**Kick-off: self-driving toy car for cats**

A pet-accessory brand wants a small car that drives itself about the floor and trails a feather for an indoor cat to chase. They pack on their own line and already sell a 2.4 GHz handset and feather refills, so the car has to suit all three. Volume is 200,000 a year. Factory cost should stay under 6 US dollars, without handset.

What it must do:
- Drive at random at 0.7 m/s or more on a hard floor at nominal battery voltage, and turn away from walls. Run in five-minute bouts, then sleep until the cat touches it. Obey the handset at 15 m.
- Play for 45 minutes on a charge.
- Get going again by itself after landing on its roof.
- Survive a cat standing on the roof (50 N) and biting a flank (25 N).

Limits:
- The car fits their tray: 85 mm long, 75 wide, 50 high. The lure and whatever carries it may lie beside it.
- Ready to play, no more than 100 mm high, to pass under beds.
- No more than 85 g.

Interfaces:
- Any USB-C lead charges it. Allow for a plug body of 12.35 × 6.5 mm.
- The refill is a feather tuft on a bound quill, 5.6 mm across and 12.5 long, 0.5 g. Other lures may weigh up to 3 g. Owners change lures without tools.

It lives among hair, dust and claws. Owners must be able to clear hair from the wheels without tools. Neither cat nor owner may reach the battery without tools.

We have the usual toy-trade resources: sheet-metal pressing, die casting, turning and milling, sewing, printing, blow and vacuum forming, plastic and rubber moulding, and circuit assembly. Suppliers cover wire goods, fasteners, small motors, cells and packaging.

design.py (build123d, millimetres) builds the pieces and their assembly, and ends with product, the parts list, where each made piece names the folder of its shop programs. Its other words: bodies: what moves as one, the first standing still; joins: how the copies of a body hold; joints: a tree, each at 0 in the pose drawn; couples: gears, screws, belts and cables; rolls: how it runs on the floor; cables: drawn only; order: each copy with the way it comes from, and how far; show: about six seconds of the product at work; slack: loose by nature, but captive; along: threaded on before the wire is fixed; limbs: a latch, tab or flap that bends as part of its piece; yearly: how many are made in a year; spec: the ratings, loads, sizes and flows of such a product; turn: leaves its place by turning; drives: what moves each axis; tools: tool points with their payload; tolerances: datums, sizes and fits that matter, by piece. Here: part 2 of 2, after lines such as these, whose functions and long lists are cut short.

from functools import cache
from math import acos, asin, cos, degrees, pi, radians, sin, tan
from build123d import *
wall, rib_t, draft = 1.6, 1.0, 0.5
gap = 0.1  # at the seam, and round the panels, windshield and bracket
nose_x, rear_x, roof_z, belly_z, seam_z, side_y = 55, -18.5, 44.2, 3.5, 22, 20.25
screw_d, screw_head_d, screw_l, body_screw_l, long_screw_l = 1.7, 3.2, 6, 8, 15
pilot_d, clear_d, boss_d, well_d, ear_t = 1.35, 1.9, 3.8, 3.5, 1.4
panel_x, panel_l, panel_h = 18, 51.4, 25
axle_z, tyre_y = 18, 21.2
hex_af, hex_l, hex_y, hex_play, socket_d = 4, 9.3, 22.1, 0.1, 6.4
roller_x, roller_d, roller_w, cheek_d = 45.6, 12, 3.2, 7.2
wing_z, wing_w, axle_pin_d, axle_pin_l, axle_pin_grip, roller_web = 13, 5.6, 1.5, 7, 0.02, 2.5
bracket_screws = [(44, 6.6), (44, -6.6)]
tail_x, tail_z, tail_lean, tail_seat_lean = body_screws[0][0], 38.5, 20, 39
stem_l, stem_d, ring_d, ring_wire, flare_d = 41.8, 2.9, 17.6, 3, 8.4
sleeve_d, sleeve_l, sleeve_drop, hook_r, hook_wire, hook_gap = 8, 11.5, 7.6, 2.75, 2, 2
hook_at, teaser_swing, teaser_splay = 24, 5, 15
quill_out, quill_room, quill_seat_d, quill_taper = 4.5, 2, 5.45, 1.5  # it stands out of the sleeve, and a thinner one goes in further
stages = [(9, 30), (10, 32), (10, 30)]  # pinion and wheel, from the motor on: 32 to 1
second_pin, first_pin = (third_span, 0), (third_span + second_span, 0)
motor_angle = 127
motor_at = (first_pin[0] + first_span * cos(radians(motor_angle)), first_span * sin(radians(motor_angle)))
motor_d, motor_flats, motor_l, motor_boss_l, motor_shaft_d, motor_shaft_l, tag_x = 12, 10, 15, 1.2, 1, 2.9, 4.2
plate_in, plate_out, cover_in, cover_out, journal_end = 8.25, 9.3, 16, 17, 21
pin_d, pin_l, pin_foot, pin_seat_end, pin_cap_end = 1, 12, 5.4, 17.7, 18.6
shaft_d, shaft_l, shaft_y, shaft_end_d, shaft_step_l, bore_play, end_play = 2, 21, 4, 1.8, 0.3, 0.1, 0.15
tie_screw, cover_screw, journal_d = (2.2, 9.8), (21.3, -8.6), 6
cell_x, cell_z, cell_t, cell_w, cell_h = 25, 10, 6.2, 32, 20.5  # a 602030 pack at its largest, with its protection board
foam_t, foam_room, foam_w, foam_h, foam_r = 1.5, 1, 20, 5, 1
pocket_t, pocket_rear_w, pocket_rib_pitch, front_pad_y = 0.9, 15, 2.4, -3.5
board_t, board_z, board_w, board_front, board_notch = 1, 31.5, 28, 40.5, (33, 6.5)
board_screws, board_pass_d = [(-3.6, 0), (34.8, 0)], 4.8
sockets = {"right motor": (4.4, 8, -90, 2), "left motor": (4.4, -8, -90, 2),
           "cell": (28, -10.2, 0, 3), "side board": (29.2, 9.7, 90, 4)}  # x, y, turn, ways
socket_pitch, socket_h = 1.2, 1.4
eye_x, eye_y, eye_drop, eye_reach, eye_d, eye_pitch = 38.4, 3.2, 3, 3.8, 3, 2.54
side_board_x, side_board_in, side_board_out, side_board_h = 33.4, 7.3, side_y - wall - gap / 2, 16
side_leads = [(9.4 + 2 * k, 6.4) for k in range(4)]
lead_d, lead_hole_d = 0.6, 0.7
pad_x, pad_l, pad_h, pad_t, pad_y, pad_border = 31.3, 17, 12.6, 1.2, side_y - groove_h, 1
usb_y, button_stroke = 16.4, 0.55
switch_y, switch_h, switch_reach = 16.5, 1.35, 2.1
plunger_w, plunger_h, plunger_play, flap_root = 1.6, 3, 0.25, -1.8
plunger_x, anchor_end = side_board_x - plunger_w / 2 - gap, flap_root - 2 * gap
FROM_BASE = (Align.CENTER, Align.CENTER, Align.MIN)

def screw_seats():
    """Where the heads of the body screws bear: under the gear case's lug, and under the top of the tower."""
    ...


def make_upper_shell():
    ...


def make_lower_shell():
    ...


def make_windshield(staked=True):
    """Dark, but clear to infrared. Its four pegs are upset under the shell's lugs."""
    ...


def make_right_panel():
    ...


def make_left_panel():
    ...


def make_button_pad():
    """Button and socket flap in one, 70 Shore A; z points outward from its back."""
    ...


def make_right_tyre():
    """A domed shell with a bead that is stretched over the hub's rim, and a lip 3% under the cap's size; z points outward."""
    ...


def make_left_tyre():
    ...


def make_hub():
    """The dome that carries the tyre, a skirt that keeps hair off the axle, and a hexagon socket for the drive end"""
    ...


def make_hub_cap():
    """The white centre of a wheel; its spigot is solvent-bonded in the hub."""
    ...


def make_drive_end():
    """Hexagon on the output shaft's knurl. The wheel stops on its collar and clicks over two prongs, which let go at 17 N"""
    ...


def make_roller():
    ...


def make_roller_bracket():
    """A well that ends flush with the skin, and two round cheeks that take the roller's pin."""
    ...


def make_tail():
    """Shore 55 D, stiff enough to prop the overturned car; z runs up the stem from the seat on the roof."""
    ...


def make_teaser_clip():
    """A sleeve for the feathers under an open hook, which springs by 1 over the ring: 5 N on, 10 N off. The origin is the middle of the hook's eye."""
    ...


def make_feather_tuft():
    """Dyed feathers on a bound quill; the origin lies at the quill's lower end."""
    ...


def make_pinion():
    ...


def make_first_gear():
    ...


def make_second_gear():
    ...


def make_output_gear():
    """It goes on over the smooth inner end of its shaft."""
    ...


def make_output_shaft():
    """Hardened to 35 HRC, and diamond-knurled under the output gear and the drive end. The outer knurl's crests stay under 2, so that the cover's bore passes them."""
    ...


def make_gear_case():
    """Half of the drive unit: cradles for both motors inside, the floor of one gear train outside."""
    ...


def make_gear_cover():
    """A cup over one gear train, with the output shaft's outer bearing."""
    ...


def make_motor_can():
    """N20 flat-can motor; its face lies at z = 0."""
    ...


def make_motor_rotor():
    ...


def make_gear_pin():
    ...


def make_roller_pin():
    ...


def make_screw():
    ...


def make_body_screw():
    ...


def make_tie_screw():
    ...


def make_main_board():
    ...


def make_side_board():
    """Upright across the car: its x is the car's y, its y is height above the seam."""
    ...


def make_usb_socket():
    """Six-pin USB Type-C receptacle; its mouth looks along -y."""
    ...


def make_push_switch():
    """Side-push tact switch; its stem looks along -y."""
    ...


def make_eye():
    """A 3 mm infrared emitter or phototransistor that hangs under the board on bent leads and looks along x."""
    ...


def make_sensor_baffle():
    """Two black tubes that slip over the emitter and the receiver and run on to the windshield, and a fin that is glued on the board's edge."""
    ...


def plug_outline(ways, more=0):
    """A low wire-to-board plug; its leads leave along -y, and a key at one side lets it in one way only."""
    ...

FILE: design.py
def make_socket(ways):
    with BuildPart() as socket:
        with Locations((0, -0.25)):
            Box(socket_pitch * ways + 1.8, 4.5, socket_h, align=FROM_BASE)
        extrude(Pos(0, 0, 0.2) * plug_outline(ways, -0.01), amount=socket_h, mode=Mode.SUBTRACT)
        with Locations((0, -2.3, 0.4)):
            Box(socket_pitch * ways - 0.2, 0.6, socket_h, align=FROM_BASE, mode=Mode.SUBTRACT)
    return socket.part


def make_plug(ways):
    with BuildPart() as plug:
        extrude(Pos(0, 0, 0.2) * plug_outline(ways), amount=socket_h - 0.05)
    return plug.part


def make_cell():
    with BuildPart() as cell:
        Box(cell_t, cell_w, cell_h, align=FROM_BASE)
        fillet(cell.edges().filter_by(Axis.Y), 1.5)
    return cell.part


def make_cell_pad():
    """Foam tape that sticks to the cell; the pocket's ribs, its front wall and the main board each squeeze one by a third."""
    with BuildPart() as pad:
        with BuildSketch():
            RectangleRounded(foam_h, foam_w, foam_r)
        extrude(amount=foam_t)
    return pad.part


# ---------------------------------------------------------------- places

def meshed(turn, count, mate, toward):
    """The turn of a gear of mate teeth that lies toward a gear of count teeth, itself turned by turn."""
    return toward + 180 - (180 - (toward - turn) * count) / mate


sides = {"right": Plane((0, 0, axle_z), x_dir=(1, 0, 0), z_dir=(0, -1, 0)).location,
         "left": Plane((0, 0, axle_z), x_dir=(1, 0, 0), z_dir=(0, 1, 0)).location}
second_turn = meshed(0, stages[2][1], stages[2][0], 0)
first_turn = meshed(second_turn, stages[1][1], stages[1][0], 0)
pinion_turn = meshed(first_turn, stages[0][1], stages[0][0], motor_angle)
motor_place = Location((*motor_at, plate_in))
tail_place = Location((tail_x, 0, tail_z), (0, -tail_lean, 0))
hook_point = (tail_place * Pos(0, -ring_d / 2 * sin(radians(hook_at)), stem_l - ring_d / 2 * cos(radians(hook_at)))).position
teaser_place = Location(hook_point) * Rotation(-teaser_splay, 0, 0) * Rotation(0, teaser_swing, 0)
side_board_place = Plane((side_board_x, 0, seam_z), x_dir=(0, 1, 0), z_dir=(1, 0, 0)).location
socket_places = {name: Location((x, y, board_z + board_t), (0, 0, turn)) for name, (x, y, turn, _) in sockets.items()}
eye_place = Location((eye_x + eye_reach, 0, board_z - eye_drop), (0, 90, 0))


def on_both(place, piece):
    return [side * place * piece for side in sides.values()]


if __name__ == "__main__":
    screw, body_screw, eye, gear_pin = make_screw(), make_body_screw(), make_eye(), make_gear_pin()
    motor_socket, motor_plug, cell_pad = make_socket(2), make_plug(2), make_cell_pad()
    assembly = Compound(children=[
        Location() * make_lower_shell(),  # Lower shell-1
        Location() * make_upper_shell(),  # Upper shell-1
        Location() * make_windshield(),  # Windshield-1
        sides["right"] * make_right_panel(),  # Right panel-1
        sides["left"] * make_left_panel(),  # Left panel-1
        sides["left"] * Location((pad_x, axle_z - seam_z, pad_y)) * make_button_pad(),  # Button pad-1
        sides["right"] * Location((0, 0, tyre_y)) * make_right_tyre(),  # Right tyre-1
        sides["left"] * Location((0, 0, tyre_y)) * make_left_tyre(),  # Left tyre-1
        *on_both(Location((0, 0, tyre_y)), make_hub()),  # Hub
        *on_both(Location((0, 0, tyre_y)), make_hub_cap()),  # Hub cap
        Location() * make_roller_bracket(),  # Roller bracket-1
        Location((roller_x, 0, roller_d / 2), (90, 0, 0)) * make_roller(),  # Roller-1
        Location((roller_x, axle_pin_l / 2, roller_d / 2), (90, 0, 0)) * make_roller_pin(),  # Roller pin-1
        tail_place * make_tail(),  # Tail-1
        teaser_place * make_teaser_clip(),  # Teaser clip-1
        teaser_place * Location((0, 0, -sleeve_drop - sleeve_l - quill_out)) * make_feather_tuft(),  # Feather tuft-1
        *on_both(Location(), make_gear_case()),  # Gear case
        *on_both(Location(), make_gear_cover()),  # Gear cover
        *on_both(motor_place, make_motor_can()),  # Motor can
        *on_both(motor_place, make_motor_rotor()),  # Motor rotor
        *on_both(motor_place * Location((0, 0, 0.8), (0, 0, pinion_turn)), make_pinion()),  # Pinion
        *on_both(Location(first_pin, first_turn), make_first_gear()),  # First gear
        *on_both(Location(second_pin, second_turn), make_second_gear()),  # Second gear
        *on_both(Location(), make_output_gear()),  # Output gear
        *on_both(Location((0, 0, shaft_y)), make_output_shaft()),  # Output shaft
        *on_both(Location((0, 0, hex_y)), make_drive_end()),  # Drive end
        *[pin for at in (first_pin, second_pin) for pin in on_both(Location((*at, pin_foot)), gear_pin)],  # Gear pin
        *on_both(Location((*tie_screw, plate_out + ear_t)), make_tie_screw()),  # Tie screw
        *on_both(Location((*cover_screw, plate_out + ear_t)), screw),  # Cover screw
        *[Location((*at, wing_z + ear_t)) * screw for at in bracket_screws],  # Bracket screw
        *[Location((*at, board_z + board_t)) * screw for at in board_screws],  # Board screw
        *[Location(at, (180, 0, 0)) * body_screw for at in screw_seats()],  # Body screw
        Location((cell_x + cell_t / 2, 0, cell_z)) * make_cell(),  # Cell-1
        Location((cell_x + cell_t, front_pad_y, cell_z + cell_h / 2), (0, 90, 0)) * cell_pad,  # Cell pad-1
        Location((cell_x + cell_t / 2, 0, cell_z + cell_h)) * cell_pad,  # Cell pad-2
        Location((cell_x + cell_t / 2, 0, cell_z - foam_t)) * cell_pad,  # Cell pad-3
        Location((0, 0, board_z)) * make_main_board(),  # Main board-1
        eye_place * Location((0, eye_y)) * eye,  # Infrared emitter-1
        eye_place * Location((0, -eye_y)) * eye,  # Infrared receiver-1
        eye_place * make_sensor_baffle(),  # Sensor baffle-1
        *[socket_places[f"{side} motor"] * motor_socket for side in sides],  # Motor socket
        *[socket_places[f"{side} motor"] * motor_plug for side in sides],  # Motor plug
        socket_places["cell"] * make_socket(3),  # Cell socket-1
        socket_places["cell"] * make_plug(3),  # Cell plug-1
        socket_places["side board"] * make_socket(4),  # Side lead socket-1
        socket_places["side board"] * make_plug(4),  # Side lead plug-1
        side_board_place * make_side_board(),  # Side board-1
        side_board_place * Location((usb_y, 0, board_t), (0, 0, 90)) * make_usb_socket(),  # Charging socket-1
        side_board_place * Location((switch_y, 0, 0), (180, 0, 90)) * make_push_switch(),  # Push switch-1
    ])


# ---------------------------------------------------------------- product

FORWARD, BACK, UP, DOWN = [1, 0, 0], [-1, 0, 0], [0, 0, 1], [0, 0, -1]
ACROSS, outward = [0, 1, 0], {"right": [0, -1, 0], "left": [0, 1, 0]}
numbers = {"right": 1, "left": 2}
WHITE, GREY, BLUE = "#f4f4f2 plastic", "#85878c plastic", "#8fd8ee rubber"


def spot(place, *point):
    return list((place * Pos(*point)).position)


def pin_point(name, way):
    """Where a lead enters its plug."""
    return spot(socket_places[name], socket_pitch * (way - (sockets[name][3] - 1) / 2), -2.1, 0.95)


def lead(colour, *points):
    return {"d": lead_d, "finish": f"{colour} plastic", "through": [["body", list(at), list(way)] for at, way in points]}


def motor_leads(side):
    """From the tags, past the end boss, out through the cradle's slot and up round the board's rear edge."""
    x, y, z = spot(sides[side] * motor_place, 0, 0, -motor_l - 0.65)
    up = 1 if z > axle_z else -1
    starts = ([((x - tag_x - 0.15, y, z - up * 0.4), BACK)],
              [((x + tag_x, y, z + up * 0.75), (0, 0, up)), ((x, y, z + up * 3.9), BACK), ((x - 3.9, y, z + up * 1.9), (-1, 0, -up)), ((x - 6.6, y, z + up * 0.5), BACK)])
    leads = []
    for k, colour in enumerate(("red", "blue")):
        end = pin_point(f"{side} motor", k if up > 0 else 1 - k)
        rise = y - up * 0.7 * (1 - k)
        under = [((1, rise, z - 0.4 + 0.9 * k), BACK)] if up > 0 else [((x - 8.3 - 0.3 * k, rise, z + 3), UP), ((x - 8.5, rise, axle_z + 1.5), UP), ((0.4, rise, axle_z + 6), (-1, 0, 1))]
        leads.append(lead(colour, *starts[k], *under, ((-2.8, rise, board_z - 2), UP), ((0.8, *end[1:]), FORWARD), (end, FORWARD)))
    return leads


def cell_leads():
    leads = []
    for k, colour in enumerate(("red", "black", "white")):
        x, y, z = pin_point("cell", k)
        end_y, turn = -cell_w / 2, 1.9
        leads.append(lead(colour, ((x, end_y, cell_z + cell_h - 2), (0, -1, 0)), ((x, end_y - turn, cell_z + cell_h - 2 + turn), UP),
                          ((x, end_y - turn, z - turn), UP), ((x, end_y, z), ACROSS), ((x, y, z), ACROSS)))
    return leads


def side_board_leads():
    leads = []
    for k, colour in enumerate(("black", "yellow", "red", "black")):
        start, end = spot(side_board_place, *side_leads[k], board_t), pin_point("side board", k)
        bend = [start[0] + 3, (start[1] + end[1]) / 2, (start[2] + end[2]) / 2]
        leads.append(lead(colour, (start, FORWARD), (bend, (0, end[1] - start[1], 6)), ((start[0] - 0.5, *end[1:]), BACK), (end, BACK)))
    return leads


def put(copies, way=UP, travel=50):
    return {"put": [copies] if isinstance(copies, str) else copies, "from": way, "travel": travel}


def group(name, first, *steps):
    return {"group": name, "steps": [{"put": [first] if isinstance(first, str) else first}, *steps]}


def train_steps(side):
    n, out = numbers[side], outward[side]
    return [put([f"Gear pin-{n}", f"Gear pin-{n + 2}"], out, 15), put(f"First gear-{n}", out, 15), put(f"Second gear-{n}", out, 15),
            put(f"@{side} axle", out, 25), put(f"Gear cover-{n}", out, 25), put(f"Cover screw-{n}", out, 20),
            put(f"Tie screw-{n}", out, 25), put(f"Drive end-{n}", out, 15)]


def made(name, material, finish):
    return {name: {"folder": name.lower().replace(" ", "_"), "material": material, "finish": finish}}


def bought(name, what, finish, material, grams):
    return {name: {"bought": what, "finish": finish, "material": material, "grams": grams}}


MOTOR, SCREW = "N20 brushed DC motor 3.7 V 16000 rpm, stall 0.45 A 0.85 mN m, knurled 1 mm shaft, with 100 nF suppression capacitor", f"TAPPING {screw_d}x{screw_l}"
teaser_axis = list((teaser_place * Pos(0, 1, 0)).position - hook_point)
gear_axes = {"wheel": (0, 0), "second gear": second_pin, "first gear": first_pin, "rotor": motor_at}

product = {
    "name": "Self-driving cat toy car",
    "yearly": 200000,
    "pieces": {
        **made("Lower shell", "ABS", WHITE), **made("Upper shell", "ABS", WHITE), **made("Windshield", "PC", "#08080a gloss plastic"),
        **made("Right panel", "ABS", GREY), **made("Left panel", "ABS", GREY), **made("Button pad", "silicone", BLUE),
        **made("Right tyre", "silicone", BLUE), **made("Left tyre", "silicone", BLUE), **made("Hub", "ABS", WHITE), **made("Hub cap", "ABS", WHITE),
        **made("Roller bracket", "ABS", GREY), **made("Roller", "acetal (POM)", GREY),
        **made("Tail", "TPE", GREY), **made("Teaser clip", "PA6", GREY),
        **made("Gear case", "ABS", "#3a3c40 plastic"), **made("Gear cover", "ABS", "#3a3c40 plastic"),
        **made("Pinion", "acetal (POM)", WHITE), **made("First gear", "PA6", "#e9e2c8 plastic"),
        **made("Second gear", "acetal (POM)", WHITE), **made("Output gear", "PA6", "#e9e2c8 plastic"),
        **made("Output shaft", "bolt steel 23MnB4", "nickel"), **made("Drive end", "acetal (POM)", WHITE),
        **made("Sensor baffle", "ABS", "black plastic"), **made("Cell pad", "foam", "dark grey foam"),
        **made("Main board", "FR4", "green"), **made("Side board", "FR4", "green"),
        **bought("Feather tuft", "dyed feather tuft on a bound quill", "#d9e2ec felt", "feather", 0.5),
        **bought("Motor can", MOTOR, "nickel", "steel", 3.6), **bought("Motor rotor", MOTOR, "copper", "steel", 1.6),
        **bought("Cell", "lithium polymer cell 602030, 3.7 V 0.3 Ah, 2 C, with protection board and thermistor, 32 x 20.5 x 6.2 at most", "aluminium", "lithium polymer", 7),
        **bought("Infrared emitter", "infrared LED 3 mm 940 nm", "clear", "epoxy", 0.12),
        **bought("Infrared receiver", "phototransistor 3 mm SFH309 FA", "black plastic", "epoxy", 0.12),
        **bought("Charging socket", "USB-C receptacle GCT USB4125, 6 pins, 5 V 3 A", "nickel", "stainless steel", 0.6),
        **bought("Push switch", "tact switch Panasonic EVQP7J01P, side push, 1.6 N", "black plastic", "PA", 0.1),
        **{name: piece for lead_name, ways in (("Motor", 2), ("Cell", 3), ("Side lead", 4)) for part, finish in (("socket", "#e9e2c8 plastic"), ("plug", "black plastic"))
           for name, piece in bought(f"{lead_name} {part}", f"Molex Pico-EZmate {part}, {ways} ways, 2.5 A", finish, "LCP", 0.05).items()},
        "Gear pin": {"bought": f"ISO2338 {pin_d}x{pin_l}"}, "Roller pin": {"bought": f"ISO2338 {axle_pin_d}x{axle_pin_l}"},
        "Tie screw": {"bought": f"TAPPING {screw_d}x{long_screw_l}"}, "Body screw": {"bought": f"TAPPING {screw_d}x{body_screw_l}"},
        **{f"{name} screw": {"bought": SCREW} for name in ("Cover", "Bracket", "Board")},
    },
    "bodies": {
        "body": ["Lower shell-1"],
        **{f"{side} {name}": copies for side, n in numbers.items() for name, copies in (
            ("wheel", [f"{side.title()} tyre-1", f"Hub-{n}", f"Hub cap-{n}", f"Drive end-{n}", f"Output shaft-{n}", f"Output gear-{n}"]),
            ("second gear", [f"Second gear-{n}"]), ("first gear", [f"First gear-{n}"]), ("rotor", [f"Motor rotor-{n}", f"Pinion-{n}"]))},
        "roller": ["Roller-1"],
        "teaser": ["Teaser clip-1", "Feather tuft-1"],
    },
    "joins": [
        *(join for side, n in numbers.items() for join in (
            [f"{side.title()} tyre-1", f"Hub-{n}", "snap"], [f"Hub cap-{n}", f"Hub-{n}", "glue"], [f"Hub-{n}", f"Drive end-{n}", "snap"],
            [f"Drive end-{n}", f"Output shaft-{n}", "press"], [f"Output gear-{n}", f"Output shaft-{n}", "press"],
            [f"Pinion-{n}", f"Motor rotor-{n}", "press"], [f"{side.title()} panel-1", f"Gear cover-{n}", "press"],
            [f"Gear pin-{n}", f"Gear case-{n}", "press"], [f"Gear pin-{n + 2}", f"Gear case-{n}", "press"])),
        *(join for name, n in (("Motor", 1), ("Motor", 2), ("Cell", 1), ("Side lead", 1))
          for join in ([f"{name} socket-{n}", "Main board-1", "solder"], [f"{name} plug-{n}", f"{name} socket-{n}", "press"])),
        ["Infrared emitter-1", "Main board-1", "solder"], ["Infrared receiver-1", "Main board-1", "solder"], ["Sensor baffle-1", "Main board-1", "glue"],
        ["Charging socket-1", "Side board-1", "solder"], ["Push switch-1", "Side board-1", "solder"], ["Side board-1", "Left panel-1", "glue"],
        ["Windshield-1", "Upper shell-1", "stake"], ["Button pad-1", "Left panel-1", "snap"], ["Roller pin-1", "Roller bracket-1", "press"],
        *([f"Cell pad-{n}", "Cell-1", "glue"] for n in (1, 2, 3)), ["Feather tuft-1", "Teaser clip-1", "press"],
        ["Tail-1", "Upper shell-1", "snap"],
    ],
    "joints": [
        *({"name": f"{side} {name}", "type": "hinge", "on": "body", "moves": f"{side} {name}", "at": spot(place, *at, plate_out), "axis": ACROSS}
          for side, place in sides.items() for name, at in gear_axes.items()),
        {"name": "roller", "type": "hinge", "on": "body", "moves": "roller", "at": [roller_x, 0, roller_d / 2], "axis": ACROSS},
        {"name": "teaser", "type": "ball", "on": "body", "moves": "teaser", "at": list(hook_point), "axis": teaser_axis, "slack": True},
    ],
    "limbs": [{"name": "port flap", "of": "Button pad-1", "box": [[flap_root, -pad_h, -2 * wall], [pad_l, pad_h, 2 * pad_t]],
               "at": [pad_x + flap_root, pad_y + pad_t, seam_z], "axis": UP, "range": [0, 90]}],
    "couples": [
        {"follows": f"{side} {follows}", "drive": f"{side} {drive}", "ratio": -wheel / pinion, "between": [f"{small}-{n}", f"{large}-{n}"]}
        for side, n in numbers.items() for follows, drive, (pinion, wheel), small, large in (
            ("second gear", "wheel", stages[2], "Second gear", "Output gear"), ("first gear", "second gear", stages[1], "First gear", "Second gear"),
            ("rotor", "first gear", stages[0], "Pinion", "First gear"))],
    # The bridge holds each motor to 0.27 A, 0.47 mN m, which through 32 to 1 at 73% gives 11 mN m, over twice what a tyre grips;
    # at 3 mN m the motor keeps 13250 rpm: 414 rpm at the wheel, or 0.78 m/s
    "drives": [{"joint": f"{side} wheel", "by": [f"Motor can-{n}", f"Motor rotor-{n}"], "rated": 0.003, "peak": 0.011, "speed": 2480} for side, n in numbers.items()],
    "rolls": {"along": FORWARD, "wheels": [["right wheel", "Right tyre-1"], ["left wheel", "Left tyre-1"], ["roller", "Roller-1"]]},
    "tools": [{"on": "Tail-1", "at": list(hook_point), "payload_kg": 0.003}],
    # Rails: VBUS, 5 V 0.2 A from the USB-C socket on the side board, over the four-way lead to the charger on the main board.
    #   VBAT, 3.7 V 0.6 A at most from the cell, over its three-way lead (plus, minus, thermistor) to the bridges, the emitter and the regulator.
    #   +3V0, 3 V 30 mA from the regulator to the radio controller, the sensors and the three lamps.
    # Motors: from the two bridges of a DRV8411, over a two-way lead each; the bridge brakes by shorting. A shunt limits each to 0.27 A,
    #   0.6 W in a held motor, and the controller reads the shunts and stops after a second of stall. It ramps each start, so that the nose stays down.
    # Sensors: infrared emitter, vibration switch and tilt switch stand on the main board and go to the controller's pins.
    # Stop: the push switch reaches the controller over the four-way lead, which then puts both bridges to sleep; so does a plug in the socket.
    # The cell's own board cuts it off at overcharge, deep discharge and short circuit. All leads are 30 AWG with thin-wall insulation.
    "cables": [*motor_leads("right"), *motor_leads("left"), *cell_leads(), *side_board_leads()],
    # Gears and bores are greased before the covers go on. Each plug comes on the lead of its motor, cell or board, and goes in here by itself
    "order": [
        *(step for side, n in numbers.items() for step in (
            group(f"{side} motor", [f"Motor can-{n}", f"Motor rotor-{n}"], put(f"Pinion-{n}", outward[side], 8)),
            group(f"{side} axle", f"Output shaft-{n}", put(f"Output gear-{n}", [-way for way in outward[side]], 15)),
            group(f"{side} wheel", f"Hub-{n}", put(f"Hub cap-{n}", outward[side], 6), put(f"{side.title()} tyre-1", outward[side], 16)))),
        group("side board", "Side board-1", put("Charging socket-1", FORWARD, 10), put("Push switch-1", BACK, 10)),
        group("left side", "Left panel-1",
              {**put("Button pad-1", outward["right"], 15), "turn": {"at": [pad_x + anchor_end + gap, side_y - wall, seam_z], "axis": UP, "angle": 90}},
              put("@side board", outward["right"], 15)),
        group("drive unit", "Gear case-1", put("@right motor", ACROSS, 25), put("@left motor", ACROSS, 25), put("Gear case-2", ACROSS, 25),
              *train_steps("right"), *train_steps("left"), put("Right panel-1", outward["right"], 20), put("@left side", outward["left"], 30)),
        group("front wheel", "Roller bracket-1", put("Roller-1", DOWN, 15), put("Roller pin-1", ACROSS, 10)),
        group("cell", "Cell-1", put("Cell pad-1", FORWARD, 10), put("Cell pad-2", UP, 10), put("Cell pad-3", DOWN, 10)),
        group("main board", "Main board-1", put(["Motor socket-1", "Motor socket-2", "Cell socket-1", "Side lead socket-1"], UP, 10),
              put(["Infrared emitter-1", "Infrared receiver-1"], DOWN, 10), put("Sensor baffle-1", FORWARD, 15)),
        group("roof", "Upper shell-1", put("Windshield-1", UP, 30)),
        group("teaser", "Teaser clip-1", put("Feather tuft-1", list((teaser_place * Pos(0, 0, -1)).position - hook_point), 20)),
        group("tail", "Tail-1", {"put": ["@teaser"], "path": [list((teaser_place * Pos(*move)).position - hook_point) for move in ((0, 0, (hook_wire + hook_gap) / 2), (16, 0, 0))]}),
        {"put": ["Lower shell-1"]},
        put("@front wheel"), put(["Bracket screw-1", "Bracket screw-2"]), put("@drive unit"), put("@cell"),
        put("@main board"), put(["Board screw-1", "Board screw-2"]), put(["Motor plug-1", "Motor plug-2", "Side lead plug-1"]), put("Cell plug-1"),
        put("@roof"), put(["Body screw-1", "Body screw-2"], DOWN, 40),
        put("@right wheel", outward["right"], 15), put("@left wheel", outward["left"], 15), put("@tail", UP, 15),
    ],
    "show": [{"move": {"roll": 160}, "seconds": 1.5}, {"move": {"teaser.turn": 25}, "seconds": 0.5},
             {"move": {"right wheel": 360, "left wheel": -360}, "seconds": 1.5}, {"move": {"teaser.turn": 0}, "seconds": 0.5},
             {"move": {"roll": 0}, "seconds": 1.5}],
    # The seats of the gear pins are held close to the output shaft's bearing, so that the teeth keep their depth
    "tolerances": {name: {"datums": [[tie_screw[0], tie_screw[1] - 1.5, plate_out], [0, 0, z]],
                          "features": [{"at": [*at, z], "position": 0.11} for at in (first_pin, second_pin)]}
                   for name, z in (("Gear case", plate_in), ("Gear cover", cover_out - 0.3))},
    "spec": {"size": [None, 67, None], "grams": 75, "volts": 3.7, "watts": 1.2, "run_hours": 0.75,
             "loads": [{"on": "Upper shell-1", "newtons": 50, "way": DOWN, "at": [panel_x, 0, roof_z]},
                       {"on": "Right panel-1", "newtons": 25, "way": ACROSS, "at": [38, -side_y, seam_z]}]},
}
